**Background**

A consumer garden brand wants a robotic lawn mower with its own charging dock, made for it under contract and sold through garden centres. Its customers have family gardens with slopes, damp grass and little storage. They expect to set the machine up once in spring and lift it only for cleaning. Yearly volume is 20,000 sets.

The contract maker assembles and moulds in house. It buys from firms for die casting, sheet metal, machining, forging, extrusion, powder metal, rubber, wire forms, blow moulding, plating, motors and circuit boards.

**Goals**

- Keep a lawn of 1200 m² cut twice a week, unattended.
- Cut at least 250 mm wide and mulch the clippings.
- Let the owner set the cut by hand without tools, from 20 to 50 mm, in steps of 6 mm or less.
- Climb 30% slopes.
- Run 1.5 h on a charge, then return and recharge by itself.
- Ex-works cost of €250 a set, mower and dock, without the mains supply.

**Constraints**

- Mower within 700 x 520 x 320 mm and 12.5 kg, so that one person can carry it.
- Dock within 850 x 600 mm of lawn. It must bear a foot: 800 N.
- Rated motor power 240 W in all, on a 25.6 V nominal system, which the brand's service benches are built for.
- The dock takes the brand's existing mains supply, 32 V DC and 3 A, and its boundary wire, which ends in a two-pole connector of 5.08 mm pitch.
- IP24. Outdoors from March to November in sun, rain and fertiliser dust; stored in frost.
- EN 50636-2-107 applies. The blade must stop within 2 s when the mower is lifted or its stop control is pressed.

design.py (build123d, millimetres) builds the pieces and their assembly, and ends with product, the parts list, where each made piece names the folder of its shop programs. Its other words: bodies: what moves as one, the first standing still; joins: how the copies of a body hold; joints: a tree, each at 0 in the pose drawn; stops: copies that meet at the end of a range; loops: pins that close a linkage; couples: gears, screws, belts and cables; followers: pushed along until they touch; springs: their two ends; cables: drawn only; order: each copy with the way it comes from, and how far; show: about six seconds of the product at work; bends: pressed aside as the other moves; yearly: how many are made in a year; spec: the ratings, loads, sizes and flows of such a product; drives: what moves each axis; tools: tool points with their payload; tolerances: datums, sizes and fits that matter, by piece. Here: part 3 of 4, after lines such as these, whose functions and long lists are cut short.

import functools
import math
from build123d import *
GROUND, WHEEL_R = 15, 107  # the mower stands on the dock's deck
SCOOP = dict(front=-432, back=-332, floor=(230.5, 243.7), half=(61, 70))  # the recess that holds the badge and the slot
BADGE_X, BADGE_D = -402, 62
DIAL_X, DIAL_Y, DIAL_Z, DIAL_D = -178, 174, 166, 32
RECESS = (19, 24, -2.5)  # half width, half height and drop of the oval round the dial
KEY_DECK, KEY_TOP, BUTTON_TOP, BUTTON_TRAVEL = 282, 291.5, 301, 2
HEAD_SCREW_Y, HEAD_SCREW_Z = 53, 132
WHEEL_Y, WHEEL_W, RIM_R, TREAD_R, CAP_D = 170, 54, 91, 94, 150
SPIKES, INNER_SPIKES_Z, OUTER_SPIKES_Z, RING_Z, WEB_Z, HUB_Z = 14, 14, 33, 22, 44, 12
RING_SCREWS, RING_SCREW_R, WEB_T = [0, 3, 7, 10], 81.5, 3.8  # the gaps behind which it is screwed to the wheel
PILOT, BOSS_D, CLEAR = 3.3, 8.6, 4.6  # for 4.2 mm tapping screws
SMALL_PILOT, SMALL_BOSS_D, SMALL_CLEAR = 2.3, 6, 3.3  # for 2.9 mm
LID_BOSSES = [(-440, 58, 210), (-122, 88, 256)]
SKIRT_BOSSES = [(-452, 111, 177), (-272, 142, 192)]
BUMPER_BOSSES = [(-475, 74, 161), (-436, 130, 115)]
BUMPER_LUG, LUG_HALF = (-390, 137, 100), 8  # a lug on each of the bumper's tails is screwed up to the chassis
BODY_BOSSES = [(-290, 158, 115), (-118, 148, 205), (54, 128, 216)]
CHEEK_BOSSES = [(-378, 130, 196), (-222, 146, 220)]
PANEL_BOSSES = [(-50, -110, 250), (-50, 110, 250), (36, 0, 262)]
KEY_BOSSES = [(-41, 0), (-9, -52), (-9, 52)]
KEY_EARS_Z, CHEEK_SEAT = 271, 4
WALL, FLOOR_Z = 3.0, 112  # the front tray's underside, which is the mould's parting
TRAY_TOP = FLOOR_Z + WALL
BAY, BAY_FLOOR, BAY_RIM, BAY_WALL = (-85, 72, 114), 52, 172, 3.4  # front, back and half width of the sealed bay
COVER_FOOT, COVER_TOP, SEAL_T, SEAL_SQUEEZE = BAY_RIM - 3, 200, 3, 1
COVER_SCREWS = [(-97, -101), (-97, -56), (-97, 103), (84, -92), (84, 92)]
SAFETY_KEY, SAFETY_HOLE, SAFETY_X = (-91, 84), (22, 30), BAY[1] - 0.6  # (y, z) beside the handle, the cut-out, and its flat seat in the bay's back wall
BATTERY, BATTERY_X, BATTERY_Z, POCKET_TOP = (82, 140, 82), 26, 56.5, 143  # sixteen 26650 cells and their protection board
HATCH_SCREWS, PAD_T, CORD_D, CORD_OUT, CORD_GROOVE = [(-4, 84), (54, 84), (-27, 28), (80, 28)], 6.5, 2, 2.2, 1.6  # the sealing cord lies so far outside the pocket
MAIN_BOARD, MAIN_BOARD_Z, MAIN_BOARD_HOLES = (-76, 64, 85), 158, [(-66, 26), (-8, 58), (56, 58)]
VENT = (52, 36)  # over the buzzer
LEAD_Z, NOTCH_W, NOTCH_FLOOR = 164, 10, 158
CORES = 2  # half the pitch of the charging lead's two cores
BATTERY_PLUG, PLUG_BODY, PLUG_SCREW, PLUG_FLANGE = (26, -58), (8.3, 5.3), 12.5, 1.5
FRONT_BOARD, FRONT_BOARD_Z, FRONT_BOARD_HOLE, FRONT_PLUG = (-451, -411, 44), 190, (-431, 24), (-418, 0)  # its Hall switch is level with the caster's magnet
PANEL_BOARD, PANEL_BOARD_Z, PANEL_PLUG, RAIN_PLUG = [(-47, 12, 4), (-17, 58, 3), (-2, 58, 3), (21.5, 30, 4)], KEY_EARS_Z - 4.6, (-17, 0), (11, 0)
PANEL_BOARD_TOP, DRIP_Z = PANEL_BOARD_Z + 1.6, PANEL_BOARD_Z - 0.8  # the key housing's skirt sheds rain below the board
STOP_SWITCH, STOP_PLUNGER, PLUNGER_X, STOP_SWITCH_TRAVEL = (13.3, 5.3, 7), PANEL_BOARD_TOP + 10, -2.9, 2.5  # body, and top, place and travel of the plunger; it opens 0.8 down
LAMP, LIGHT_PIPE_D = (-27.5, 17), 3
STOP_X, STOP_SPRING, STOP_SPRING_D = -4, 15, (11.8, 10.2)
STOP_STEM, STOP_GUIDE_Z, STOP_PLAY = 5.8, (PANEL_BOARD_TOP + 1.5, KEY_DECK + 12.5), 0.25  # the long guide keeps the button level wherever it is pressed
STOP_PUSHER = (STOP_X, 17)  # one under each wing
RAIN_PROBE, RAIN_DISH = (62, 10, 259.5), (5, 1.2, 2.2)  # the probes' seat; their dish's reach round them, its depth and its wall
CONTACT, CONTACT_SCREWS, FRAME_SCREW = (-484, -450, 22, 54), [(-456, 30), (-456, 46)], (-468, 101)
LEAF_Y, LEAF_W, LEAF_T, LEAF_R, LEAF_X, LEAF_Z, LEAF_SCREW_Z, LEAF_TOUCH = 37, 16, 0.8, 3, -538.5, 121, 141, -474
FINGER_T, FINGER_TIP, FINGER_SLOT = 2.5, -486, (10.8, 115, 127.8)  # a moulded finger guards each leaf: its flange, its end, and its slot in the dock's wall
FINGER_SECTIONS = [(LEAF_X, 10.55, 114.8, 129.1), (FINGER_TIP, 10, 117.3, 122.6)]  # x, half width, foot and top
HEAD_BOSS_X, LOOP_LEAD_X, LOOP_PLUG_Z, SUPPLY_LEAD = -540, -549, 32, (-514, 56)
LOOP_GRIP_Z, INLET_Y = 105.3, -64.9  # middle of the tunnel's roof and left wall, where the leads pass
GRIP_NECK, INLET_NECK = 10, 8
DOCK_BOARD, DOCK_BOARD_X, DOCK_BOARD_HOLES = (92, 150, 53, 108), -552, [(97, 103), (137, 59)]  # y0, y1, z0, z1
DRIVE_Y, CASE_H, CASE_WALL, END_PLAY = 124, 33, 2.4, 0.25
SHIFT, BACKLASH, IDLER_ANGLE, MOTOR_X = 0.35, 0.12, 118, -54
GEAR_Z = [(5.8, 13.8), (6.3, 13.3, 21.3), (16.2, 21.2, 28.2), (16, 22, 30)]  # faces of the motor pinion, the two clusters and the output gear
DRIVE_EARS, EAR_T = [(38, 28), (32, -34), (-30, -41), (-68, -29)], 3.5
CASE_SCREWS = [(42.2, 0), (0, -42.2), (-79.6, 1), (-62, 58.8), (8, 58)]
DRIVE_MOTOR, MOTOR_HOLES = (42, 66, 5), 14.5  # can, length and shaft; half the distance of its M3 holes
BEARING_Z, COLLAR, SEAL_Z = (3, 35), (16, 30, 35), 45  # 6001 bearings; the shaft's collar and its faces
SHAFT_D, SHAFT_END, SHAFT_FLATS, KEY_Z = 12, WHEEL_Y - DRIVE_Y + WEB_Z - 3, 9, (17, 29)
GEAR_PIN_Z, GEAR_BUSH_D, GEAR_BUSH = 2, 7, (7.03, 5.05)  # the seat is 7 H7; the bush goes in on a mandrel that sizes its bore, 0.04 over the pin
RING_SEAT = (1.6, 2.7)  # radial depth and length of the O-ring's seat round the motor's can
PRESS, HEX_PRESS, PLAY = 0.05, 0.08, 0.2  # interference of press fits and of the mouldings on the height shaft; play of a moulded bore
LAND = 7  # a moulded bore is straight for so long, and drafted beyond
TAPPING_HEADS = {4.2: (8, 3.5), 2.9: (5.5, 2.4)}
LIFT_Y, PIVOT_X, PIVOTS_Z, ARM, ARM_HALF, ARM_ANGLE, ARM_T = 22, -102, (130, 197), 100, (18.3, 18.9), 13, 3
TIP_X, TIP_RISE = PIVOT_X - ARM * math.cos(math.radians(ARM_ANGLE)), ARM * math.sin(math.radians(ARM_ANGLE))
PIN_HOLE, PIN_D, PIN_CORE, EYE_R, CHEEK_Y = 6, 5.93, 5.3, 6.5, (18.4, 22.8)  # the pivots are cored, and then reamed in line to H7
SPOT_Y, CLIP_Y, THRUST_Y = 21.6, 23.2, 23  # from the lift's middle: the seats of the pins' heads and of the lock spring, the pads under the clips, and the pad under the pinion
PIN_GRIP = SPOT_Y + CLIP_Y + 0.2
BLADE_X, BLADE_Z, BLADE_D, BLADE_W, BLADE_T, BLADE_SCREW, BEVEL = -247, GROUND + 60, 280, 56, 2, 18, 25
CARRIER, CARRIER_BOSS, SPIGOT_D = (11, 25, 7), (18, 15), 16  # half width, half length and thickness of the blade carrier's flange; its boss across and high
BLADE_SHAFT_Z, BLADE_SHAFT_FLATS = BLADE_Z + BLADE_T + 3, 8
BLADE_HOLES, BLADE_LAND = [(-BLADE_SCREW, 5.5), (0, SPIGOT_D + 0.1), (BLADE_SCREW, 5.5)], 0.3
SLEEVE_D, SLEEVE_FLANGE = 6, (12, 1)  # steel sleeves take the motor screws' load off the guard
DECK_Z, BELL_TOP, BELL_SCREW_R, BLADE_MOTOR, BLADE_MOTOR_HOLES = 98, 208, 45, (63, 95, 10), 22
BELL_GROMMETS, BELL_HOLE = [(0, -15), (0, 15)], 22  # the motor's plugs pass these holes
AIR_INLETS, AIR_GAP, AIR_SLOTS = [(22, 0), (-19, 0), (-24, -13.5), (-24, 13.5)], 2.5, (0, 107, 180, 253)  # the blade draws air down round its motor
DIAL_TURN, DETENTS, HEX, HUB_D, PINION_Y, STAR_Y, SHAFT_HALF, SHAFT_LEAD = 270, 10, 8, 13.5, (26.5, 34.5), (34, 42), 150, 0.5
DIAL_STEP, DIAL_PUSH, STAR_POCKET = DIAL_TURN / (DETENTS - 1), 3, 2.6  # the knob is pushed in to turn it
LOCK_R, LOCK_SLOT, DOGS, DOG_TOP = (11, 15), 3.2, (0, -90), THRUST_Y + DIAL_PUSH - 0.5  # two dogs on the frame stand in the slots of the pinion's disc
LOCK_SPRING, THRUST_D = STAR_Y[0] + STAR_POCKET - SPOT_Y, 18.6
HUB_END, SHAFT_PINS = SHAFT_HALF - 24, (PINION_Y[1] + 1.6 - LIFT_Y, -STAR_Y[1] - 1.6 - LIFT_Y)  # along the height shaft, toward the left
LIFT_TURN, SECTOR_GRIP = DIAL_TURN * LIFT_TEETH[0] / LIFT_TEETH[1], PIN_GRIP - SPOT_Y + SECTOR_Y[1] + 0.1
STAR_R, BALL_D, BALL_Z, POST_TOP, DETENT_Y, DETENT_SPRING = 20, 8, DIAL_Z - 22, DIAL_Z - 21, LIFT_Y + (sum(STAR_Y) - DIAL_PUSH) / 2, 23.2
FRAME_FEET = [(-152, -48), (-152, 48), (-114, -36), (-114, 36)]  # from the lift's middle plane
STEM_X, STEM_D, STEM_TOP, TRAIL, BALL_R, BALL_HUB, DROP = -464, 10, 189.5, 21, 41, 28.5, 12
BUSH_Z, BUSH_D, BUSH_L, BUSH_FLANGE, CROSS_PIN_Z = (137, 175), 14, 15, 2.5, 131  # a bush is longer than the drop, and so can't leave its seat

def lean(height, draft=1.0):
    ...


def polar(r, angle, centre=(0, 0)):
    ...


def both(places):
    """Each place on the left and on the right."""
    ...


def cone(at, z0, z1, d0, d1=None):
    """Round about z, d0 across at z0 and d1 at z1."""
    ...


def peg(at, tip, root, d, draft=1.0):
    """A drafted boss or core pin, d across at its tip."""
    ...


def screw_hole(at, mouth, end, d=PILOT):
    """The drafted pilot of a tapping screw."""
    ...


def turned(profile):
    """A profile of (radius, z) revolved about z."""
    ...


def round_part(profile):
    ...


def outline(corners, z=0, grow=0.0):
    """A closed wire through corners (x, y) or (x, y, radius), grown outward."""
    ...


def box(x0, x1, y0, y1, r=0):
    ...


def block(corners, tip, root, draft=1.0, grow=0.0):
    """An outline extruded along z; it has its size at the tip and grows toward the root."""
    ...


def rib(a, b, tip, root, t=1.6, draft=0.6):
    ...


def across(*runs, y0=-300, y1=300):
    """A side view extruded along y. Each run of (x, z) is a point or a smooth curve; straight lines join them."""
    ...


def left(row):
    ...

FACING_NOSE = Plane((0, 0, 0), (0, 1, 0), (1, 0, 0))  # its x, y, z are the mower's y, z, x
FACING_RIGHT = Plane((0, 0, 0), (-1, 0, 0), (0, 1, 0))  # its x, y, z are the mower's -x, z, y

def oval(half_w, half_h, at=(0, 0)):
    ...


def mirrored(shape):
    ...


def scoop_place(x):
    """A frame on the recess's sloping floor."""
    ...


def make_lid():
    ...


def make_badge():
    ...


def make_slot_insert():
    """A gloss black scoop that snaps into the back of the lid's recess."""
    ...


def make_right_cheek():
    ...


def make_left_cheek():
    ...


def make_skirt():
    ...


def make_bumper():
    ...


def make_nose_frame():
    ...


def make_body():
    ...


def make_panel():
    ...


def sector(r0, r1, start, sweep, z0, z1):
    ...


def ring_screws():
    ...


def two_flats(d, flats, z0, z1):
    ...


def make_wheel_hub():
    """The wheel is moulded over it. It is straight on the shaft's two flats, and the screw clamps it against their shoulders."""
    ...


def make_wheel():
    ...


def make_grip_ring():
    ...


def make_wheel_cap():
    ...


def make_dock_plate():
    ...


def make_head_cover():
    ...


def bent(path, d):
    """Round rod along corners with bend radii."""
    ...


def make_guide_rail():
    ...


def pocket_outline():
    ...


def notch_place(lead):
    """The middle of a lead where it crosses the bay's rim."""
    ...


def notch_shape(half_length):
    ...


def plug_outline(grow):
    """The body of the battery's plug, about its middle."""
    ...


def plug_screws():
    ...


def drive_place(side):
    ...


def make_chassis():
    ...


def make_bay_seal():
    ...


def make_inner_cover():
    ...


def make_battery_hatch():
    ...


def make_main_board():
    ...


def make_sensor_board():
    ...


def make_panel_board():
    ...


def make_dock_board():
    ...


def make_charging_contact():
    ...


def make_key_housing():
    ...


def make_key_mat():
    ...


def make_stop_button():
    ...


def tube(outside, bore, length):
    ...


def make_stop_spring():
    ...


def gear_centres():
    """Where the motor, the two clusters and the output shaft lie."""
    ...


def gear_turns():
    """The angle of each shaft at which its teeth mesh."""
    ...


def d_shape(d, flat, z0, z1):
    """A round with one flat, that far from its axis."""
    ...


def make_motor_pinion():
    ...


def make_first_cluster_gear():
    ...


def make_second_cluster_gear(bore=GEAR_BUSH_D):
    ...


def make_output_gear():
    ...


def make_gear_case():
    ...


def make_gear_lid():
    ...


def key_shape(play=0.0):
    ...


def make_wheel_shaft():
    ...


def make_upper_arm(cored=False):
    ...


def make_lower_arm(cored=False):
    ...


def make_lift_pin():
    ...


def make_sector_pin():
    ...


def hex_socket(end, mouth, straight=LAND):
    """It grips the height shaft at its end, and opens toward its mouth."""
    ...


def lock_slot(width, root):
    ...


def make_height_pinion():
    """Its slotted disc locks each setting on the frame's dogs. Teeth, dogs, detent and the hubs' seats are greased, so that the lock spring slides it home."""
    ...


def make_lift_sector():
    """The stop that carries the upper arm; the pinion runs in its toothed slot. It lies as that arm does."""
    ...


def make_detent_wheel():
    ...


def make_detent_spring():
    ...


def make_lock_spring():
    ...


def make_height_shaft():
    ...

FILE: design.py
def dial(face):
    """The disc that shows in the recess, on a long hub; z is the distance from the mower's middle plane."""
    r, floor = DIAL_D / 2, face - 7.5
    body = turned([(0, face), (r - 1, face), (r - 0.2, face - 0.8), (r, floor), (r - 2, floor), (r - 2.2, face - 2.6), (HUB_D / 2 + 0.4, face - 2.6), (HUB_D / 2, HUB_END), (0, HUB_END)])
    slit = block(box(-HUB_D, HUB_D, -0.7, 0.7), HUB_END + 10, HUB_END - 1)  # a spring clip closes it on the shaft
    return body - slit - hex_socket(SHAFT_HALF, HUB_END, 2.8) - peg((0, 0), face - 2.6, SHAFT_HALF, HEX - 1.4, 0.8)


def make_height_dial():
    face = DIAL_Y - 1
    wedge = [polar(12.6, -a) for a in range(0, DIAL_TURN + 1, 15)], [polar(12.6 - 3.4 + 2.4 * a / DIAL_TURN, -a) for a in range(DIAL_TURN, -1, -15)]
    with BuildPart() as disc:
        add(dial(face))
        # The scale: a wedge that widens with the height, and a tick for each detent
        with BuildSketch(Plane.XY.offset(face)):
            with BuildLine():
                Spline(*wedge[0])
                Line(wedge[0][-1], wedge[1][0])
                Spline(*wedge[1])
                Line(wedge[1][-1], wedge[0][0])
            make_face()
            with PolarLocations(14, DETENTS, 0, -DIAL_TURN, endpoint=True):
                Rectangle(1.2, 1)
        extrude(amount=-0.4, mode=Mode.SUBTRACT)
    return disc.part


def make_height_knob():
    """The grip on the right side, which is pushed in and turned."""
    face = DIAL_Y - 1 + DIAL_PUSH
    with BuildPart() as knob:
        add(dial(face))
        add(block(box(-13, 13, -1.7, 1.7, 1), face + 10, face - 1, 2))
    return knob.part


def bezel(side):
    """The oval cup behind a dial; its rim follows the flank."""
    shape, floor = oval(*RECESS[:2], (0, RECESS[2])), DIAL_Y - 12
    flank = Plane((0, 0, DIAL_Y + 0.9), z_dir=(-side * 0.1, 0.06, 1))
    with BuildPart() as cup:
        add(block(shape, floor + 1, DIAL_Y + 8, 1.5, lean(1, 1.5) + PRESS))
        add(block(shape, floor + 3.2, DIAL_Y + 9, 1.5, -1.7), mode=Mode.SUBTRACT)
        split(bisect_by=flank, keep=Keep.BOTTOM)
        add(cone((0, 0), floor, floor + 4, HUB_D + 2), mode=Mode.SUBTRACT)
        add(block(box(*sorted((side * (DIAL_D / 2 + 0.4), side * (RECESS[0] - 1))), -0.6, 0.6), DIAL_Y - 1, floor + 2))  # the mark that the scale is read by
    return cup.part


def make_left_bezel():
    return bezel(1)


def make_right_bezel():
    return bezel(-1)


# These lie in the mower's frame
def on_cheek(shape, side):
    """A shape whose x, y and z are the mower's -x, z and the distance from the lift's middle, on the left or the right."""
    shape = FACING_RIGHT * shape
    return Pos(0, LIFT_Y, 0) * (shape if side > 0 else mirrored(shape))


FRAME_PINS, HOUSING_PINS, DIAL_AT = [(-PIVOT_X, z) for z in PIVOTS_Z], [(-TIP_X, z + TIP_RISE) for z in PIVOTS_Z], (-DIAL_X, DIAL_Z)


def clip_pads(pins):
    """They stand proud of the right cheek, so that the clips slide on freely."""
    return [on_cheek(cone(at, SPOT_Y, CLIP_Y, 11), 1) for at in pins]


def pin_holes(pins, bore):
    """Through both cheeks, with a spot face for the head on the left."""
    return [on_cheek(cone(at, CHEEK_Y[0] - 3, 150, bore), side) for at in pins for side in (-1, 1)] + [on_cheek(cone(at, SPOT_Y, 150, 11.4), -1) for at in pins]


def cheek_slide(pins, side, foot, more=()):
    """The side core that forms a cheek's holes and spot faces, or its pads and the strip of wall under them."""
    (x, _), (_, top) = pins
    plate = block(box(x - 20, x + 96 if more else x + 20, foot, top + 10), 70, 150, 0)
    faces = [block(box(x - 6, x + 6, foot, top + 6), SPOT_Y, 150, 0)] if side > 0 else [cone(at, SPOT_Y, 150, 11.4) for at in pins]
    return on_cheek(plate.fuse(*[cone(at, CHEEK_Y[0] - 3, 150, PIN_CORE) for at in pins], *faces, *more), side)


def frame_slide(side):
    (x, z), base, reach = DIAL_AT, TRAY_TOP + WALL, LOCK_R[1] + 1.5
    face = cone(DIAL_AT, SPOT_Y, 150, THRUST_D) if side > 0 else block(box(x - reach, x + reach, base, z + reach), SPOT_Y, 150, 0)
    return cheek_slide(FRAME_PINS, side, base, [cone(DIAL_AT, CHEEK_Y[0] - 3, 150, HUB_D + 0.3), face])


def cheek_plates(x0, x1, foot, top, view):
    """Two drafted plates beside the arms, cut to a side view."""
    slim = lean(top - foot, 0.55)
    return [block(box(x0 - 5, x1 + 5, LIFT_Y + s * CHEEK_Y[0], LIFT_Y + s * CHEEK_Y[1]), top, foot, 0.55, -slim) & view for s in (-1, 1)]


def side_view(corners):
    return FACING_RIGHT * block([(-x, z, *r) for x, z, *r in corners], -200, 200, 0)


@functools.cache
def frame_blank():
    top, base, back = PIVOTS_Z[1] + 8, TRAY_TOP + WALL, PIVOT_X + 10
    view = side_view([(DIAL_X - 10.8, base - 1), (DIAL_X - 10, DIAL_Z + 10, 9.5), (-146, DIAL_Z + 10, 12), (PIVOT_X - 6, top, 8), (back - 1, top, 5), (back, base - 1)])
    post = (DIAL_X, DETENT_Y)
    with BuildPart() as frame:
        feet = [(DIAL_X - 11, 19, 0), (DIAL_X - 11, 47, 5), (-152, 57, 8), (-104, 43, 6), (back + 0.5, 28, 2)]
        add(Pos(0, LIFT_Y, 0) * block([(-121, 18.2)] + [(DIAL_X - 11, 18.2)] + feet[1:] + left([(*c,) for c in feet[:0:-1]]) + [(DIAL_X - 11, -18.2), (-121, -18.2)], base, TRAY_TOP))
        add(cheek_plates(DIAL_X - 11, back, base - 1, top, view))
        add(rib((back - 2, LIFT_Y - 20.5), (back - 2, LIFT_Y + 20.5), PIVOTS_Z[1] - 12, base - 1, 1.6, 0.55))
        add([peg((x, LIFT_Y + y), TRAY_TOP + 14, base - 1, BOSS_D) for x, y in FRAME_FEET] + [block(box(post[0] - 7, post[0] + 7, post[1] - 6.5, post[1] + 6.5, 4), POST_TOP, base - 1, 0.6)])
        add([screw_hole((x, LIFT_Y + y), TRAY_TOP, TRAY_TOP + 11.8) for x, y in FRAME_FEET] + [peg(post, base, POST_TOP, BALL_D - 0.05, 0.55)], mode=Mode.SUBTRACT)
    return frame.part


def make_lift_frame(bore=PIN_HOLE):
    dogs = [Pos(DIAL_AT) * Rot(0, 0, 180 - angle) * block(lock_slot(LOCK_SLOT - 0.5, 0.5), DOG_TOP, SPOT_Y, 3) for angle in DOGS]
    with BuildPart() as frame:
        add(frame_blank())
        add(clip_pads(FRAME_PINS) + [on_cheek(part, -1) for part in (cone(DIAL_AT, SPOT_Y, THRUST_Y, THRUST_D), *dogs)])
        add(pin_holes(FRAME_PINS, bore) + [on_cheek(cone(DIAL_AT, CHEEK_Y[0] - 3, 150, HUB_D + 0.3), side) for side in (-1, 1)] + [on_cheek(cone(DIAL_AT, SPOT_Y, 150, THRUST_D), 1)], mode=Mode.SUBTRACT)
    return frame.part


# ================================================================ Cutting deck
def bell_screws():
    return [polar(BELL_SCREW_R, a, (BLADE_X, LIFT_Y)) for a in (70, 145, 215, 290)]


@functools.cache
def housing_blank():
    axis, top, bore = (BLADE_X, LIFT_Y), PIVOTS_Z[1] + TIP_RISE + EYE_R + 0.5, BLADE_MOTOR[0] + 2 * AIR_GAP
    view = side_view([(BLADE_X + 14, DECK_Z), (BLADE_X + 16, BELL_TOP - 1), (TIP_X - 5, top, 7), (TIP_X + EYE_R, top, 6), (TIP_X + EYE_R + 1.3, DECK_Z)])
    with BuildPart() as housing:
        add([peg(axis, BELL_TOP, DECK_Z, bore + 2 * WALL, 0.55), peg(axis, DECK_Z + WALL, DECK_Z, 2 * BELL_SCREW_R + 11)] + cheek_plates(BLADE_X + 14, TIP_X + 8, DECK_Z, top, view))
        add([peg(at, DECK_Z + 14, DECK_Z + 1, BOSS_D) for at in bell_screws()])
        add([peg(axis, BELL_TOP - WALL, DECK_Z, bore, 0.55)] + [screw_hole(at, DECK_Z, DECK_Z + 11.8) for at in bell_screws()]
            + [cone((BLADE_X + x, LIFT_Y + y), BELL_TOP - 4, BELL_TOP + 1, d) for places, d in ((BELL_GROMMETS, BELL_HOLE), (AIR_INLETS, 11)) for x, y in places], mode=Mode.SUBTRACT)
    return housing.part


def make_motor_housing(bore=PIN_HOLE):
    with BuildPart() as housing:
        add(housing_blank())
        add(clip_pads(HOUSING_PINS))
        add(pin_holes(HOUSING_PINS, bore), mode=Mode.SUBTRACT)
    return housing.part


def make_blade_guard():
    """A bowl over the blade, about the blade's axis."""
    r, low, can = BLADE_D / 2 + 5, BLADE_Z - 3, BLADE_MOTOR[0] / 2
    inside = [(r + 0.4, low), (r - 0.4, DECK_Z - 14.5), (r - 7.4, DECK_Z - 9.7), (r - 30.5, DECK_Z - WALL), (0, DECK_Z - WALL)]
    covered = [(x - BLADE_X, y - LIFT_Y) for x, y, _ in SHELL_SCREWS if math.dist((x, y), (BLADE_X, LIFT_Y)) < r + 5]
    with BuildPart() as guard:
        add(turned([(0, low), (r + 3.2, low), (r + 2.2, DECK_Z - 13), (r - 6, DECK_Z - 7), (r - 30, DECK_Z), (0, DECK_Z)]))
        add([peg(at, DECK_Z, low, 13.4) for at in covered])
        add(turned([(0, low), *inside]), mode=Mode.SUBTRACT)
        # Ribs inside throw the clippings back on the blade
        add([Rot(0, 0, a) * rib((62, 0), (r - 23, 16), DECK_Z - 10, DECK_Z - 2.8, 1.8, 2) for a in range(0, 360, 30)])
        add([cone((x - BLADE_X, y - LIFT_Y), 0, DECK_Z, CLEAR) for x, y in bell_screws()] + [cone(polar(BLADE_MOTOR_HOLES, a), 0, DECK_Z, SLEEVE_D - PRESS) for a in range(45, 360, 90)] + [cone((0, 0), 0, DECK_Z, 25.2)], mode=Mode.SUBTRACT)
        # Slots let out the motor's cooling air, and a driver reaches the shell's screws through three wells
        add([sector(can + 0.5, can + 4.5, a - 22, 44, DECK_Z - WALL - 1, DECK_Z + 1) for a in AIR_SLOTS] + [peg(at, DECK_Z, low - 1, 8.6, 0.6) for at in covered], mode=Mode.SUBTRACT)
    return guard.part


def carrier_outline():
    return oval(*CARRIER[:2])


def carrier_socket(z0, z1):
    return two_flats(BLADE_MOTOR[2] + 0.04, BLADE_SHAFT_FLATS + 0.04, z0, z1)


def make_blade_carrier(screw_holes=5):
    """Steel from shaft to blade: it sits on two flats, centres the blade on a spigot, and is tapped M5 for the blade's screws."""
    low, (boss_d, high) = BLADE_Z + BLADE_T, CARRIER_BOSS
    with BuildPart() as carrier:
        add(block(carrier_outline(), low, low + CARRIER[2], 0))
        add(turned([(0, BLADE_Z), (SPIGOT_D / 2 - 0.4, BLADE_Z), (SPIGOT_D / 2, BLADE_Z + 0.4), (SPIGOT_D / 2, low + 1), (boss_d / 2, low + 1), (boss_d / 2, low + high - 0.4), (boss_d / 2 - 0.4, low + high), (0, low + high)]))
        add([carrier_socket(BLADE_SHAFT_Z, low + high), cone((0, 0), BLADE_Z, BLADE_SHAFT_Z, 5.5)] + [cone((0, s * BLADE_SCREW), low, low + CARRIER[2], screw_holes) for s in (-1, 1)], mode=Mode.SUBTRACT)
    return carrier.part


def make_blade_hub():
    """A slinger on the carrier's boss, which keeps clippings from the motor's shaft; two ribs key it to the flange."""
    rim, seat, bore = BLADE_Z + BLADE_T + 1, BLADE_Z + BLADE_T + CARRIER[2], CARRIER_BOSS[0] / 2 - PRESS
    with BuildPart() as hub:
        add(turned([(bore + 0.4, seat), (32.4, seat), (32.6, rim), (35, rim), (34.8, seat + 1.5), (33.8, seat + 2.5), (bore + 2.4, seat + 2.5), (bore + 2.2, seat + LAND), (bore, seat + LAND), (bore, seat + 0.4)]))
        add([rib((s * (CARRIER[0] + 1.05), -31.4), (s * (CARRIER[0] + 1.05), 31.4), rim + 1, seat + 1, 1.8) for s in (-1, 1)])
    return hub.part


def blade_outline():
    r, w = BLADE_D / 2 - 0.4, BLADE_W / 2
    return [(w, -70, 20), (w, 70, 20), (11, r, 2), (-11, r, 2), (-w, 70, 20), (-w, -70, 20), (-11, -r, 2), (11, -r, 2)]


def blade_edges():
    """The two leading edges, drawn on past both ends of their bevels, with the metal on their left."""
    p, q = (Vector(c[:2]) for c in blade_outline()[1:3])
    a, b = p - (q - p) * 0.4, q + (q - p) * 0.1
    return [[(s * a.X, s * a.Y), (s * b.X, s * b.Y)] for s in (1, -1)]


def make_blade():
    with BuildPart() as blade:
        add(block(blade_outline(), 0, BLADE_T, 0))
        add([cone((0, y), 0, BLADE_T, d) for y, d in BLADE_HOLES], mode=Mode.SUBTRACT)
        for a, b in blade_edges():
            way = Vector(b) - Vector(a)
            inward = Vector(-way.Y, way.X).normalized() * (3 / math.tan(math.radians(BEVEL)))
            start = Vector(*a, BLADE_LAND)
            add(Solid.extrude(Face(Wire.make_polygon([start, start + inward + (0, 0, 3), start + (0, 0, 3)])), way), mode=Mode.SUBTRACT)
    return blade.part

# ================================================================ Caster; z is the height, and the stem stands on the origin
def stem_path():
    return [((0, 0, STEM_TOP), 0), ((0, 0, 109), 12), ((0, 52, 88), 12), ((-TRAIL, 52, GROUND + BALL_R), 12), ((-TRAIL, -BALL_HUB - 0.3, GROUND + BALL_R), 0)]


def make_caster_stem():
    end, hole = stem_path()[-1][0], turned([(0, 0), (2.5, 0), (2.5, -12), (2.1, -12), (2.1, -16), (0, -17.3)])
    with BuildPart() as stem:
        add(bent(stem_path(), STEM_D))
        add([Pos(0, 0, STEM_TOP) * hole, Pos(end) * Rot(90, 0, 0) * hole, Pos(0, 0, CROSS_PIN_Z) * Rot(90, 0, 0) * cone((0, 0), -6, 6, 3)], mode=Mode.SUBTRACT)
    return stem.part


def make_caster_half():
    r, flat, bore, seat = BALL_R, 36, BUSH_D / 2, BALL_HUB - BUSH_FLANGE  # a flanged bush is pressed into each half
    on = lambda radius, z: (math.sqrt(radius**2 - z * z), z)
    with BuildPart() as half:
        with BuildSketch(Plane.XZ):
            with BuildLine():
                ThreePointArc((r, 0), on(r, 20), on(r, flat))
                Polyline(on(r, flat), (12, flat), (12, flat - 3), (11.8, seat), (bore + 0.4, seat), (bore, seat - 0.4), (bore, seat - 3.3), (bore + 0.3, 0), (bore + 2.7, 0), (bore + 3, seat - 3), (14.5, seat - 3), (14.8, flat - 3), on(r - 3, flat - 3))
                ThreePointArc(on(r - 3, flat - 3), on(r - 3, 20), (r - 3, 0))
                Line((r - 3, 0), (r, 0))
            make_face()
        revolve(axis=Axis.Z)
        # Half of the rim has a tongue with an energy director, the other half its groove, so that two alike are welded together
        for start, sweep, section, mode in ((10, 160, [(-0.55, 0), (-0.45, -0.8), (0, -1.2), (0.45, -0.8), (0.55, 0)], Mode.ADD), (185, 170, [(-0.65, 0), (-0.5, 1.2), (0.5, 1.2), (0.65, 0)], Mode.SUBTRACT)):
            add(Solid.revolve(Face(Wire.make_polygon([(r - 1.6 + dr, 0, z) for dr, z in section])), sweep, Axis.Z).rotate(Axis.Z, start), mode=mode)
    return half.part


def make_caster_cap():
    """It stands still with the axle, under its screw."""
    foot = BALL_HUB + 1.5
    with BuildPart() as cap:
        add(turned([(2.75, foot), (7.3, foot), (7.5, 34.6), (11.3, 34.6), (11.2, 36.3), (7.5, 36.8), (5.4, 36.9), (5.2, foot + 2.4), (2.75, foot + 2.4)]))
    return cap.part


def make_caster_bush():
    r, bore = BUSH_D / 2 + PRESS, STEM_D / 2 + 0.1
    with BuildPart() as bush:
        add(turned([(bore + 0.4, BUSH_FLANGE), (10, BUSH_FLANGE), (10, 0), (r, 0), (r, -LAND), (r - 0.15, 0.6 - BUSH_L), (r - 0.6, -BUSH_L), (bore, -BUSH_L), (bore, LAND - BUSH_L)]))
    return bush.part


# ================================================================ Dock contacts
def leaf_bends():
    """Corners (x, z) of the contact leaf's middle line."""
    x, touch = LEAF_X - LEAF_T / 2, TRAY_TOP + 1 + LEAF_T / 2 - 0.09
    return [(x, LEAF_SCREW_Z + 10), (x, LEAF_Z), (LEAF_TOUCH - 48, LEAF_Z), (LEAF_TOUCH, touch), (LEAF_TOUCH + 13, touch + 10)]


def make_contact_leaf():
    with BuildPart() as leaf:
        with BuildSketch(Plane.XZ):
            with BuildLine():
                FilletPolyline(*leaf_bends(), radius=LEAF_R + LEAF_T / 2)
            trace(line_width=LEAF_T)
        extrude(amount=LEAF_W / 2, both=True)
        add(FACING_NOSE * cone((0, LEAF_SCREW_Z), LEAF_X - 2, LEAF_X + 1, CLEAR), mode=Mode.SUBTRACT)
    return leaf.part


def make_contact_finger():
    """A channel over the leaf. It takes knocks, and stops the leaf before it is bent too far."""
    def channel(x, half, foot, top):
        inner, roof = half - 1.55, top - 1.9
        return FACING_NOSE * outline([(-half, foot), (-inner, foot), (-inner, roof), (inner, roof), (inner, foot), (half, foot), (half, top, 1.5), (-half, top, 1.5)], x)

    with BuildPart() as finger:
        add(Solid.make_loft([channel(*section) for section in FINGER_SECTIONS], ruled=True))
        add(FACING_NOSE * block(box(-LEAF_W / 2, LEAF_W / 2, FINGER_SECTIONS[0][3] - 1.2, LEAF_SCREW_Z + 6, 0.5), LEAF_X + FINGER_T, LEAF_X))
        add(FACING_NOSE * cone((0, LEAF_SCREW_Z), LEAF_X, LEAF_X + FINGER_T, CLEAR), mode=Mode.SUBTRACT)
    return finger.part


# ================================================================ Bought parts
def tapping_screw(d, length):
    head, high = TAPPING_HEADS[d]
    return round_part([(0, high), (head * 0.325, high), (head / 2, high * 0.58), (head / 2, 0), (d / 2, 0), (d / 2, 0.8 * d - length), (d / 10, -length), (0, -length)])


def button_screw(d, length):
    """ISO 7380."""
    return round_part([(0, 0.55 * d), (0.38 * d, 0.55 * d), (0.86 * d, 0.22 * d), (0.95 * d, 0.08 * d), (0.95 * d, 0), (d / 2, 0), (d / 2, 0.12 * d - length), (0.38 * d, -length), (0, -length)])


def dowel(d, length):
    c = d / 10
    return round_part([(0, 0), (d / 2 - c, 0), (d / 2, c), (d / 2, length - c), (d / 2 - c, length), (0, length)])


def make_e_clip():
    with BuildPart() as clip:
        add(cone((0, 0), 0, 0.7, 11))
        add([cone((0, 0), 0, 0.7, 5), block(box(0, 6, -2.05, 2.05), 0, 0.7, 0)], mode=Mode.SUBTRACT)
    return clip.part


def make_outer_ring():
    return round_part([(8.85, 0), (13.7, 0), (14, 0.3), (14, 7.7), (13.7, 8), (8.85, 8)])


def make_lip_seal():
    return round_part([(11, 0), (11, 5), (6.6, 5), (6.6, 4), (5.85, 1.4), (6.8, 0.4), (7.8, 3.6), (9.8, 3.6), (9.8, 0)])


def make_o_ring():
    with BuildPart() as ring:
        Torus(DRIVE_MOTOR[0] / 2 + 1, 1)
    return ring.part


def make_hatch_seal():
    way = outline(pocket_outline(), BAY_FLOOR - CORD_GROOVE / 2, CORD_OUT)
    with BuildPart() as cord:
        with BuildSketch(Plane(way @ 0, z_dir=way % 0)):
            Circle(CORD_D / 2)
        sweep(path=way)
    return cord.part


def make_ball():
    with BuildPart() as ball:
        Sphere(BALL_D / 2)
    return ball.part


def make_key():
    with BuildPart() as key:
        add(key_shape())
    return key.part


def make_sleeve():
    (flange, t), r = SLEEVE_FLANGE, SLEEVE_D / 2
    return round_part([(2.2, -t), (flange / 2, -t), (flange / 2, 0), (r, 0), (r, WALL - 0.3), (r - 0.3, WALL), (2.2, WALL)])


def make_stop_switch():
    """It stands on z = 0, with its plunger on the axis."""
    length, width, high = STOP_SWITCH
    with BuildPart() as switch:
        add(block(box(-PLUNGER_X - length / 2, length / 2 - PLUNGER_X, -width / 2, width / 2, 0.5), 0, high, 0))
        add(cone((0, 0), 2, high, 2.1), mode=Mode.SUBTRACT)
    return switch.part


def make_stop_plunger():
    top = STOP_PLUNGER - PANEL_BOARD_TOP
    return round_part([(0, 2 + STOP_SWITCH_TRAVEL), (1, 2 + STOP_SWITCH_TRAVEL), (1, top - 0.3), (0.7, top), (0, top)])


def make_light_pipe():
    """Its collar lies under the key housing's deck."""
    r, foot, collar = LIGHT_PIPE_D / 2, PANEL_BOARD_TOP + 1.5, KEY_DECK - 3
    return round_part([(0, foot), (r, foot), (r, collar - 1), (r + 0.7, collar - 1), (r + 0.7, collar), (r, collar), (r, KEY_TOP - 0.3), (r - 0.3, KEY_TOP), (0, KEY_TOP)])


def make_rim_grommet(bore, places=(0,)):
    """It is slit, put round its lead and pushed down into a notch; the bay's seal closes on its top."""
    with BuildPart() as grommet:
        add([notch_shape(0.7)] + [block(box(s * 1.15, s * 2.8, -NOTCH_W / 2 - 2, NOTCH_W / 2 + 2), NOTCH_FLOOR - LEAD_Z - 2, COVER_FOOT - LEAD_Z - 0.5, 0) for s in (-1, 1)])
        add(block(box(-1.5, 1.5, -NOTCH_W / 2, NOTCH_W / 2), NOTCH_FLOOR - LEAD_Z, COVER_FOOT - LEAD_Z - 0.5, 0))
        add([FACING_NOSE * cone((y, 0), -3, 3, bore) for y in places], mode=Mode.SUBTRACT)
    return grommet.part


def make_grommet(hole, bore, top=WALL + 1.5):
    """For a wall of 3, which lies from z = 0 up. It is drawn stretched round its lead."""
    r = hole / 2
    with BuildPart() as grommet:
        add(turned([(0, -1.5), (r, -1.5), (r + 0.8, -0.3), (r + 0.8, 0), (r, 0), (r, WALL), (r + 1.5, WALL), (r + 1.5, WALL + 1.5), (0, WALL + 1.5)]))
        add(cone((0, 0), -1.5, top, bore), mode=Mode.SUBTRACT)
    return grommet.part


def make_cord_grip(neck, bore, nose, half):
    """It is pushed into its hole until its barb springs out behind the sloping wall; half is the distance of flange and barb from the wall's middle."""
    r, flange = neck / 2, neck / 2 + 1.8
    return round_part([(bore / 2, -nose), (flange, -nose), (flange, -half), (r, -half), (r, half - 0.2), (r + 0.8, half - 0.2), (r, half + 2), (bore / 2, half + 2)])


def make_battery_plug():
    """Its flange lies under the pocket's roof, at z = 0."""
    with BuildPart() as plug:
        add([block(plug_outline(0), -13, 8, 0), block(box(-PLUG_SCREW - 4.5, PLUG_SCREW + 4.5, -9, 9, 4), -PLUG_FLANGE, 0, 0)])
        add([cone((s * PLUG_SCREW, 0), -PLUG_FLANGE, 0, SMALL_CLEAR) for s in (-1, 1)], mode=Mode.SUBTRACT)
    return plug.part


def make_pad():
    with BuildPart() as pad:
        add(block(box(-30, 30, -40, 40, 4), 0, PAD_T, 0))
    return pad.part


def make_battery():
    with BuildPart() as battery:
        Box(*BATTERY, align=(Align.CENTER, Align.CENTER, Align.MIN))
        fillet(battery.edges().filter_by(Axis.Y), 10)
        add(Pos(BATTERY_PLUG[0] - BATTERY_X, BATTERY_PLUG[1]) * block(plug_outline(0.04), BATTERY[2] - 11, BATTERY[2], 0), mode=Mode.SUBTRACT)  # its socket
    return battery.part


def key_bead():
    """It clicks into the safety switch."""
    return across((-5, -6), (-5.5, -7), (-5, -8.5), (5, -8.5), (5.5, -7), (5, -6), y0=-4, y1=4)


def make_switch():
    """Its flange lies on z = 0. The key closes it."""
    w, h = (size / 2 - 0.1 for size in SAFETY_HOLE)
    with BuildPart() as switch:
        add([block(box(-w - 1.6, w + 1.6, -h - 1.6, h + 1.6, 1.5), 0, 2.5, 0), block(box(-w, w, -h, h, 0.5), -22, 0, 0)])
        add([block(box(-3.15, 3.15, y - 0.4, y + 0.4), -30, -22, 0) for y in (-6, 6)])
        add([across((s * w, -WALL - 0.3), (s * (w + 0.7), -WALL - 0.3), (s * w, -10), y0=-5, y1=5) for s in (-1, 1)])  # its snaps
        add([block(box(-5, 5, -10, 10, 2), -14, 2.5, 0), key_bead()], mode=Mode.SUBTRACT)
    return switch.part


def make_safety_key():
    with BuildPart() as key:
        add([block(box(-5, 5, -10, 10, 2), -13.5, 2.5, 0), key_bead(), block(box(-8, 8, -13, 13, 3), 2.5, 6, 0), block(box(-2.5, 2.5, -12, 12, 1.5), 6, 20, 0), block(box(-4, 4, -12, 12, 2), 20, 23, 0)])
    return key.part


def make_drive_motor():
    can, length, shaft = DRIVE_MOTOR
    with BuildPart() as motor:
        add(turned([(shaft / 2 + 0.05, 2.5), (6.5, 2.5), (6.5, 0), (can / 2 - 0.5, 0), (can / 2, -0.5), (can / 2, 12 - length), (can / 2 - 1.5, 12 - length), (can / 2 - 1.5, -length), (0, -length), (0, 5 - length),
                    (shaft / 2 + 0.05, 5 - length), (shaft / 2 + 0.05, 14 - length), (15, 14 - length), (15, -8), (shaft / 2 + 0.05, -8)]))
        add([cone((s * MOTOR_HOLES, 0), -5, 0, 3) for s in (-1, 1)], mode=Mode.SUBTRACT)
    return motor.part


def make_drive_rotor():
    _, length, shaft = DRIVE_MOTOR
    with BuildPart() as rotor:
        add([cone((0, 0), 5.1 - length, 5, shaft), cone((0, 0), 14.1 - length, -8.1, 29), d_shape(shaft, 2, 5, GEAR_Z[0][1] + 0.2)])
    return rotor.part


def make_blade_motor():
    can, length, shaft = BLADE_MOTOR
    r = shaft / 2 + 0.05
    with BuildPart() as motor:
        add(turned([(r, -2.5), (12.5, -2.5), (12.5, 0), (can / 2 - 1, 0), (can / 2, 1), (can / 2, length - 3), (can / 2 - 3, length), (0, length), (0, length - 8), (r, length - 8), (r, length - 20), (17, length - 20), (17, 14), (r, 14)]))
        add([cone(polar(BLADE_MOTOR_HOLES, a), 0, 10, 4) for a in range(45, 360, 90)], mode=Mode.SUBTRACT)
    return motor.part


def make_blade_rotor():
    _, length, shaft = BLADE_MOTOR
    end = BLADE_SHAFT_Z - DECK_Z
    with BuildPart() as rotor:
        add([cone((0, 0), -5, length - 8.1, shaft), cone((0, 0), 14.1, length - 20.1, 33), two_flats(shaft, BLADE_SHAFT_FLATS, end, -5)])
        add(cone((0, 0), end, end + 11, 5), mode=Mode.SUBTRACT)
    return rotor.part


def make_loop_boot():
    with BuildPart() as boot:
        add([block(box(-4.5, 4.5, -6, 6, 2), 6, 28, 0), cone((0, 0), 28, 41, 9, 8)] + [cone((0, 0), z, z + 1.6, 10.6 - (z - 30) / 10) for z in (30, 33, 36, 39)])
    return boot.part


def make_loop_plug():
    with BuildPart() as plug:
        add(block(box(-3.8, 3.8, -5.1, 5.1, 0.6), 0, 6, 0))
        add([cone((0, s * 2.54), 0, 4, 2.6) for s in (-1, 1)], mode=Mode.SUBTRACT)  # two poles at 5.08
    return plug.part


# ================================================================ Where things go
UPSIDE_DOWN, TO_THE_LEFT, TO_THE_RIGHT, TO_THE_NOSE = Rot(180, 0, 0), Rot(90, 0, 0), Rot(-90, 0, 0), Rot(0, -90, 0)
SIDES = (-1, 1)  # copy 1 is the left one
BALL_CENTRE = (STEM_X - TRAIL, 0, GROUND + BALL_R)
PINS = [(PIVOT_X, PIVOTS_Z[0])] + [(TIP_X, z + TIP_RISE) for z in PIVOTS_Z] + [(PIVOT_X, PIVOTS_Z[1])]
SHELL_SCREWS = both(BUMPER_BOSSES + [BUMPER_LUG] + BODY_BOSSES + SKIRT_BOSSES + LID_BOSSES)


def from_below(places, under=WALL):
    """Screws that go up through a wall into bosses whose faces are at (x, y, z)."""
    return [Pos(x, y, z - under) * UPSIDE_DOWN for x, y, z in places]


def at_height(places, z):
    return [(x, y, z) for x, y in places]


def in_drives(places):
    """Places in the left drive unit, then in the right one."""
    return [drive_place(side) * place for side in SIDES for place in places]


def on_gear_shaft(k):
    return in_drives([Pos(gear_centres()[k]) * Rot(0, 0, gear_turns()[k])])


def on_wheels(z=0):
    return in_drives([Pos(0, 0, WHEEL_Y - DRIVE_Y + z)])


if __name__ == "__main__":
    big, small, long_small = tapping_screw(4.2, 13), tapping_screw(2.9, 9.5), tapping_screw(2.9, 13)
    m3, m4, m5, short_m5 = button_screw(3, 6), button_screw(4, 12), button_screw(5, 12), button_screw(5, 8)
    deck, dial_axis, lift_axis, stem, ball = Pos(BLADE_X, LIFT_Y), Pos(DIAL_X, 0, DIAL_Z), Pos(DIAL_X, LIFT_Y, DIAL_Z), Pos(STEM_X, 0), Pos(BALL_CENTRE)
    arms = [Pos(PIVOT_X, LIFT_Y, z) * TO_THE_LEFT * Rot(0, 0, -ARM_ANGLE) for z in PIVOTS_Z]
    pins = [Pos(x, LIFT_Y - SPOT_Y, z) * TO_THE_LEFT for x, z in PINS]
    under_guard = [deck * Pos(*polar(BLADE_MOTOR_HOLES, a), DECK_Z - WALL) for a in range(45, 360, 90)]
    leaves, stop_switches = [Pos(0, side * LEAF_Y) for side in SIDES], [Pos(*at, PANEL_BOARD_TOP) for at in both([STOP_PUSHER])]
    in_back_wall = FACING_NOSE.location * Pos(*SAFETY_KEY, SAFETY_X)
    axle_end = ball * TO_THE_LEFT * Pos(0, 0, BALL_HUB + 0.3)

    def copies(places, piece):
        return [place * piece for place in places]

    assembly = Compound(children=[
        make_dock_plate(),  # Dock plate-1
        make_head_cover(),  # Head cover-1
        make_guide_rail(),  # Guide rail-1
        *copies(leaves, make_contact_leaf()),  # Contact leaf
        *copies(leaves, make_contact_finger()),  # Contact finger
        *copies([leaf * Pos(LEAF_X - LEAF_T, 0, LEAF_SCREW_Z) * TO_THE_NOSE for leaf in leaves], big),  # Leaf screw
        FACING_NOSE.location * Pos(0, 0, DOCK_BOARD_X) * make_dock_board(),  # Dock board-1
        *copies([FACING_NOSE.location * Pos(*at, DOCK_BOARD_X + 1.6) for at in DOCK_BOARD_HOLES], small),  # Dock board screw
        *copies([Pos(HEAD_BOSS_X - WALL, side * HEAD_SCREW_Y, HEAD_SCREW_Z) * TO_THE_NOSE for side in SIDES], big),  # Head screw
        Pos(LOOP_LEAD_X, 0, LOOP_PLUG_Z) * make_loop_boot(),  # Loop plug boot-1
        Pos(LOOP_LEAD_X, 0, LOOP_PLUG_Z) * make_loop_plug(),  # Loop plug-1
        Pos(LOOP_LEAD_X, 0, LOOP_GRIP_Z) * make_cord_grip(GRIP_NECK, 7, 4.3, 2),  # Loop lead grip-1
        Pos(SUPPLY_LEAD[0], INLET_Y, SUPPLY_LEAD[1]) * TO_THE_LEFT * make_cord_grip(INLET_NECK, 5, 11, 3),  # Supply inlet-1

        make_chassis(),  # Chassis-1
        Pos(0, 0, BAY_RIM) * make_bay_seal(),  # Bay seal-1
        make_inner_cover(),  # Inner cover-1
        *copies(from_below(at_height(COVER_SCREWS, COVER_FOOT)), big),  # Cover screw
        Pos(BATTERY_X, 0, BATTERY_Z) * make_battery(),  # Battery-1
        Pos(*BATTERY_PLUG, POCKET_TOP) * make_battery_plug(),  # Battery plug-1
        *copies(from_below(at_height(plug_screws(), POCKET_TOP), PLUG_FLANGE), small),  # Battery plug screw
        *copies([Pos(BATTERY_X, 0, z) for z in (BATTERY_Z + BATTERY[2], BATTERY_Z - PAD_T)], make_pad()),  # Battery pad
        make_battery_hatch(),  # Battery hatch-1
        make_hatch_seal(),  # Hatch seal-1
        *copies(from_below(at_height(both(HATCH_SCREWS), BAY_FLOOR)), big),  # Hatch screw
        in_back_wall * make_switch(),  # Safety switch-1
        in_back_wall * make_safety_key(),  # Safety key-1
        Pos(0, 0, MAIN_BOARD_Z) * make_main_board(),  # Main board-1
        *copies([Pos(*at, MAIN_BOARD_Z + 1.6) for at in both(MAIN_BOARD_HOLES)], small),  # Main board screw
        Pos(0, 0, FRONT_BOARD_Z) * make_sensor_board(),  # Sensor board-1
        *copies([Pos(*at, FRONT_BOARD_Z + 1.6) for at in both([FRONT_BOARD_HOLE])], small),  # Sensor board screw
        *copies([Pos(sum(CONTACT[:2]) / 2, side * sum(CONTACT[2:]) / 2, TRAY_TOP) for side in SIDES], make_charging_contact()),  # Charging contact
        *copies([Pos(*at, TRAY_TOP + 1) for at in both(CONTACT_SCREWS)], small),  # Contact screw
        *copies([notch_place("front"), notch_place("panel")], make_rim_grommet(5)),  # Grommet
        *copies([notch_place("blade"), notch_place("halls")], make_rim_grommet(6)),  # Blade lead grommet
        notch_place("charge") * make_rim_grommet(2.5, (-CORES, CORES)),  # Twin grommet-1
        Pos(*VENT, COVER_TOP - WALL) * make_grommet(10, 6, WALL + 1.2),  # Vent-1

        *copies(in_drives([Pos()]), make_gear_case()),  # Gear case
        *copies(in_drives([Pos()]), make_gear_lid()),  # Gear lid
        *copies(in_drives([Pos(*at, CASE_H + 3) for at in CASE_SCREWS]), small),  # Gear lid screw
        *copies(in_drives([Pos(*at, EAR_T) for at in DRIVE_EARS]), big),  # Drive screw
        *copies(in_drives([Pos(MOTOR_X, 0)]), make_drive_motor()),  # Drive motor
        *copies(on_gear_shaft(0), make_drive_rotor()),  # Drive rotor
        *copies(in_drives([Pos(MOTOR_X + s * MOTOR_HOLES, 0, 3) for s in SIDES]), m3),  # Drive motor screw
        *copies(in_drives([Pos(MOTOR_X, 0, -RING_SEAT[1] / 2)]), make_o_ring()),  # Motor O-ring
        *copies(on_gear_shaft(0), make_motor_pinion()),  # Motor pinion
        *copies(on_gear_shaft(1), make_first_cluster_gear()),  # First cluster gear
        *copies(on_gear_shaft(2), make_second_cluster_gear()),  # Second cluster gear
        *copies([place * Pos(0, 0, GEAR_Z[2][0]) for place in on_gear_shaft(2)], tube(*GEAR_BUSH, GEAR_Z[2][2] - GEAR_Z[2][0])),  # Gear bush
        *copies(on_gear_shaft(3), make_output_gear()),  # Output gear
        *copies(in_drives([Pos(*at, GEAR_PIN_Z) for at in gear_centres()[1:3]]), dowel(5, 32)),  # Gear pin
        *copies(in_drives([Pos()]), make_wheel_shaft()),  # Wheel shaft
        *copies(in_drives([Pos()]), make_key()),  # Shaft key
        *copies(in_drives([Pos(0, 0, BEARING_Z[0] + 8)]), tube(16, SHAFT_D + 0.1, 5)),  # Shaft spacer
        *copies(in_drives([Pos(0, 0, z) for z in BEARING_Z]), make_outer_ring()),  # Bearing outer ring
        *copies(in_drives([Pos(0, 0, z) for z in BEARING_Z]), tube(17.1, SHAFT_D, 8)),  # Bearing inner ring
        *copies(in_drives([Pos(0, 0, SEAL_Z)]), make_lip_seal()),  # Lip seal
        *copies(on_wheels(), make_wheel_hub()),  # Wheel hub
        *copies(on_wheels(), make_wheel()),  # Wheel
        *copies(on_wheels(), make_grip_ring()),  # Grip ring
        *copies([wheel * place for wheel in on_wheels() for place in from_below(at_height(ring_screws(), WEB_Z), WEB_T)], small),  # Grip ring screw
        *copies(on_wheels(), make_wheel_cap()),  # Wheel cap
        *copies(on_wheels(WEB_Z), tube(20, 5.3, 1.5)),  # Wheel washer
        *copies(on_wheels(WEB_Z + 1.5), m5),  # Wheel screw

        make_lift_frame(),  # Lift frame-1
        *copies(from_below([(x, LIFT_Y + y, TRAY_TOP) for x, y in FRAME_FEET]), big),  # Lift frame screw
        arms[0] * make_lower_arm(),  # Lower arm-1
        arms[1] * make_upper_arm(),  # Upper arm-1
        *copies(pins[:3], make_lift_pin()),  # Lift pin
        pins[3] * Pos(0, 0, SECTOR_GRIP - PIN_GRIP) * make_sector_pin(),  # Sector pin-1
        arms[1] * make_lift_sector(),  # Lift sector-1
        *copies([place * Pos(0, 0, -PIN_GRIP - 0.72) * Rot(0, 0, turn) for place, turn in zip(pins, (0, -90, -90, 0))], make_e_clip()),  # Pin clip
        dial_axis * TO_THE_LEFT * make_height_shaft(),  # Height shaft-1
        *copies([dial_axis * TO_THE_LEFT * Pos(0, 8, z) * TO_THE_LEFT for z in SHAFT_PINS], dowel(3, 16)),  # Shaft pin
        lift_axis * TO_THE_LEFT * make_height_pinion(),  # Height pinion-1
        lift_axis * TO_THE_LEFT * make_detent_wheel(),  # Detent wheel-1
        lift_axis * TO_THE_RIGHT * Pos(0, 0, SPOT_Y) * make_lock_spring(),  # Lock spring-1
        Pos(DIAL_X, DETENT_Y, BALL_Z) * make_ball(),  # Detent ball-1
        Pos(DIAL_X, DETENT_Y, TRAY_TOP + WALL) * make_detent_spring(),  # Detent spring-1
        dial_axis * TO_THE_LEFT * make_height_dial(),  # Height dial-1
        dial_axis * TO_THE_RIGHT * make_height_knob(),  # Height knob-1
        *copies([dial_axis * turn * Pos(0, 0, HUB_END + 0.5) for turn in (TO_THE_LEFT, TO_THE_RIGHT)], tube(HUB_D + 1.1, HUB_D + 0.05, 5)),  # Knob clip
        dial_axis * TO_THE_LEFT * make_left_bezel(),  # Left bezel-1
        dial_axis * TO_THE_RIGHT * Rot(0, 0, 180) * make_right_bezel(),  # Right bezel-1

        make_motor_housing(),  # Motor housing-1
        deck * make_blade_guard(),  # Blade guard-1
        *copies(from_below(at_height(bell_screws(), DECK_Z)), big),  # Guard screw
        deck * Pos(0, 0, DECK_Z) * make_blade_motor(),  # Blade motor-1
        deck * Pos(0, 0, DECK_Z) * make_blade_rotor(),  # Blade rotor-1
        *copies(under_guard, make_sleeve()),  # Motor sleeve
        *copies([place * Pos(0, 0, -SLEEVE_FLANGE[1]) * UPSIDE_DOWN for place in under_guard], m4),  # Blade motor screw
        *copies([deck * Pos(*at, BELL_TOP - WALL) for at in BELL_GROMMETS], make_grommet(BELL_HOLE, 6)),  # Housing grommet
        deck * make_blade_carrier(),  # Blade carrier-1
        deck * make_blade_hub(),  # Blade hub-1
        deck * Pos(0, 0, BLADE_Z) * UPSIDE_DOWN * m5,  # Hub screw-1
        deck * Pos(0, 0, BLADE_Z) * make_blade(),  # Blade-1
        *copies([deck * Pos(0, s * BLADE_SCREW, BLADE_Z) * UPSIDE_DOWN for s in SIDES], short_m5),  # Blade screw

        *copies([stem * Pos(0, 0, BUSH_Z[0]) * UPSIDE_DOWN, stem * Pos(0, 0, BUSH_Z[1]), *[ball * turn * Pos(0, 0, BALL_HUB - BUSH_FLANGE) for turn in (TO_THE_LEFT, TO_THE_RIGHT)]], make_caster_bush()),  # Caster bush
        stem * make_caster_stem(),  # Caster stem-1
        stem * Pos(0, 8, CROSS_PIN_Z) * TO_THE_LEFT * dowel(3, 16),  # Stem pin-1
        stem * Pos(0, 0, CROSS_PIN_Z + 1.5) * tube(20, 10.5, 2),  # Thrust washer-1
        *copies([stem * Pos(0, 0, STEM_TOP), axle_end], tube(15, 5.3, 1.2)),  # Caster washer
        stem * Pos(0, 0, STEM_TOP + 1.2) * tube(18, 5.5, 4),  # Lift magnet-1
        *copies([stem * Pos(0, 0, STEM_TOP + 5.2), axle_end * Pos(0, 0, 3.6)], m5),  # Caster screw
        ball * TO_THE_RIGHT * Pos(0, 0, BALL_HUB + 0.3) * tube(14, STEM_D + 0.2, 12),  # Caster spacer-1
        *copies([ball * TO_THE_LEFT, ball * TO_THE_RIGHT], make_caster_half()),  # Caster half
        ball * TO_THE_LEFT * make_caster_cap(),  # Caster cap-1

        make_nose_frame(),  # Nose frame-1
        *copies([Pos(*at, TRAY_TOP + WALL) for at in both([FRAME_SCREW])], big),  # Nose frame screw
        make_bumper(),  # Bumper-1
        make_body(),  # Body-1
        make_skirt(),  # Skirt-1
        make_left_cheek(),  # Left cheek-1
        make_right_cheek(),  # Right cheek-1
        *copies(from_below(both(CHEEK_BOSSES), CHEEK_SEAT), big),  # Cheek screw
        make_lid(),  # Lid-1
        scoop_place(BADGE_X) * make_badge(),  # Badge-1
        scoop_place(SCOOP["back"]) * make_slot_insert(),  # Slot insert-1
        *copies(from_below(SHELL_SCREWS), big),  # Shell screw
        *copies([Pos(at) for at in both([RAIN_PROBE])], long_small),  # Rain probe

        make_panel(),  # Panel-1
        *copies(from_below(PANEL_BOSSES), big),  # Panel screw
        make_key_housing(),  # Key housing-1
        make_key_mat(),  # Key mat-1
        make_stop_button(),  # Stop button-1
        Pos(STOP_X, 0, KEY_DECK) * make_stop_spring(),  # Stop spring-1
        Pos(STOP_X, 0, STOP_GUIDE_Z[0] - 0.8) * tube(9, 3.2, 0.8),  # Button washer-1
        Pos(STOP_X, 0, STOP_GUIDE_Z[0] - 0.8) * UPSIDE_DOWN * small,  # Button screw-1
        *copies([Pos(at) for at in both([LAMP])], make_light_pipe()),  # Light pipe
        *copies(stop_switches, make_stop_switch()),  # Stop switch
        *copies(stop_switches, make_stop_plunger()),  # Stop plunger
        Pos(0, 0, PANEL_BOARD_Z) * make_panel_board(),  # Panel board-1
        *copies(from_below(at_height(KEY_BOSSES, PANEL_BOARD_Z), 0), long_small),  # Panel board screw
    ])


# ================================================================ The product
RED, YELLOW, BLACK, GLOSS_BLACK, GREY, NATURAL = "#f5281e plastic", "#ffd800 plastic", "#38383a plastic", "#141416 plastic", "#6c6e74 plastic", "white plastic"
MADE = {
    ("ASA", RED): ["Lid", "Left cheek", "Right cheek", "Skirt", "Stop button"],
    ("ASA", YELLOW): ["Wheel cap", "Badge"],
    ("ASA", GLOSS_BLACK): ["Slot insert", "Height dial", "Height knob", "Left bezel", "Right bezel", "Caster half", "Caster cap"],
    ("PC", GLOSS_BLACK): ["Panel"],
    ("PP", BLACK): ["Dock plate", "Head cover", "Body", "Bumper", "Nose frame", "Grip ring"],
    ("PP-GF30", BLACK): ["Chassis", "Inner cover", "Battery hatch", "Blade guard", "Motor housing", "Wheel"],
    ("PA6-GF30", BLACK): ["Gear case", "Gear lid", "Lift frame", "Upper arm", "Lower arm", "Lift sector", "Height pinion", "Key housing", "Contact finger"],
    ("PA6-GF30", YELLOW): ["Blade hub"],
    ("acetal (POM)", NATURAL): ["First cluster gear", "Detent wheel", "Caster bush"],
    ("silicone", GREY): ["Key mat"],
    ("foam", "black rubber"): ["Bay seal"],  # closed-cell EPDM
    ("sintered steel", "steel"): ["Motor pinion", "Second cluster gear", "Output gear"],
    ("sintered steel", "zinc steel"): ["Wheel hub", "Blade carrier"],
    ("stainless steel 303", "stainless steel"): ["Wheel shaft"],
    ("stainless steel 304", "stainless steel"): ["Caster stem", "Stop spring", "Detent spring", "Lock spring"],
    ("brass C260", "nickel"): ["Charging contact"],
    ("phosphor bronze", "nickel"): ["Contact leaf"],
    ("cold-heading steel C10C", "zinc steel"): ["Lift pin", "Sector pin"],
    ("free-cutting steel 11SMnPb30", "zinc steel"): ["Height shaft"],
    ("alloy steel 42CrMo4", "blackened steel"): ["Blade"],
    ("mild steel S235", "#141416 paint"): ["Guide rail"],
    ("FR4", "green"): ["Main board", "Sensor board", "Panel board", "Dock board"],
}
STANDARD = {
    "TAPPING 4.2x13": ["Leaf screw", "Head screw", "Cover screw", "Hatch screw", "Drive screw", "Lift frame screw", "Guard screw", "Nose frame screw", "Cheek screw", "Shell screw", "Panel screw"],
    "TAPPING 2.9x9.5": ["Dock board screw", "Main board screw", "Sensor board screw", "Contact screw", "Gear lid screw", "Button screw", "Grip ring screw", "Battery plug screw"],
    "TAPPING 2.9x13": ["Panel board screw"], "TAPPING 2.9x13 stainless A2": ["Rain probe"],
    "ISO7380 M3x6 with locking patch": ["Drive motor screw"], "ISO7380 M4x12 with locking patch": ["Blade motor screw"],
    "ISO7380 M5x8 with locking patch": ["Blade screw"], "ISO7380 M5x12 with locking patch": ["Wheel screw", "Hub screw", "Caster screw"],
    "ISO7089 M10": ["Thrust washer"], "DIN6799 5": ["Pin clip"], "ISO2338 5x32": ["Gear pin"], "ISO2338 3x16": ["Stem pin", "Shaft pin"],
    "BEARING 6001-2RS": ["Bearing outer ring", "Bearing inner ring"], "ORING 42x2": ["Motor O-ring"], "BALL 8": ["Detent ball"],
}
DRIVE_UNIT = "brushed DC motor 24 V 20 W, 3900 rpm, 0.035 N m, with Hall encoder"
BLADE_UNIT = "brushless DC motor 26 V 200 W, 3500 rpm, IP65, with sealed ball bearings, Hall sensors and thermistor"
STOP_UNIT = "sealed micro switch 13.3 x 5.3 x 7, IP67, normally closed, gold contacts 0.1 A 30 V, with pins for a board"
SAFETY_UNIT = "snap-in safety switch with a pull-out key, 25 A 32 V DC, IP65, with panel gasket, for a cut-out of 22 x 30"
LOOP_PLUG = "two-pole plug 5.08 with moulded boot"


def tapped(d, pitch, places, z0, z1):
    return [{"male": False, "d": d, "pitch": pitch, "from": [*at, z0], "to": [*at, z1]} for at in places]


def bought(name, material, finish, grams, **more):
    return {"bought": name, "material": material, "finish": finish, "grams": grams, **more}


def numbered(name, first, last=None):
    """The names of a run of copies; of the first so many, if only one number is given."""
    return [f"{name}-{k}" for k in (range(first, last + 1) if last else range(1, first + 1))]


def of_side(n, **counts):
    """The copies that belong to the left (1) or the right (2) drive."""
    return [copy for name, count in counts.items() for copy in numbered(name.replace("_", " "), count * (n - 1) + 1, count * n)]

PIECES = {name: {"folder": name.lower().replace(" ", "_"), "material": material, "finish": finish} for (material, finish), names in MADE.items() for name in names}
PIECES |= {name: {"bought": size} for size, names in STANDARD.items() for name in names}
PIECES |= {
    "Drive motor": bought(DRIVE_UNIT, "steel", "zinc steel", 240, threads=tapped(3, 0.5, [(s * MOTOR_HOLES, 0) for s in SIDES], 0, -5)),
    "Drive rotor": bought(DRIVE_UNIT, "steel", "steel", 130),
    "Blade motor": bought(BLADE_UNIT, "steel", "aluminium", 750, threads=tapped(4, 0.7, [polar(BLADE_MOTOR_HOLES, a) for a in range(45, 360, 90)], 0, 10)),
    "Blade rotor": bought(BLADE_UNIT, "steel", "steel", 330, threads=tapped(5, 0.8, [(0, 0)], BLADE_SHAFT_Z - DECK_Z, BLADE_SHAFT_Z + 11 - DECK_Z)),
    "Battery": bought("LiFePO4 battery 25.6 V 6 Ah, 8S2P 26650, with protection board, thermistor and blind-mate socket", "PVC", "#2a5caa plastic", 1480),
    "Battery plug": bought("blind-mate battery plug 20 A, keyed, two power and two signal poles, with flange gasket", "PA6", GLOSS_BLACK, 7),
    "Safety switch": bought(SAFETY_UNIT, "PA6", GLOSS_BLACK, 16),
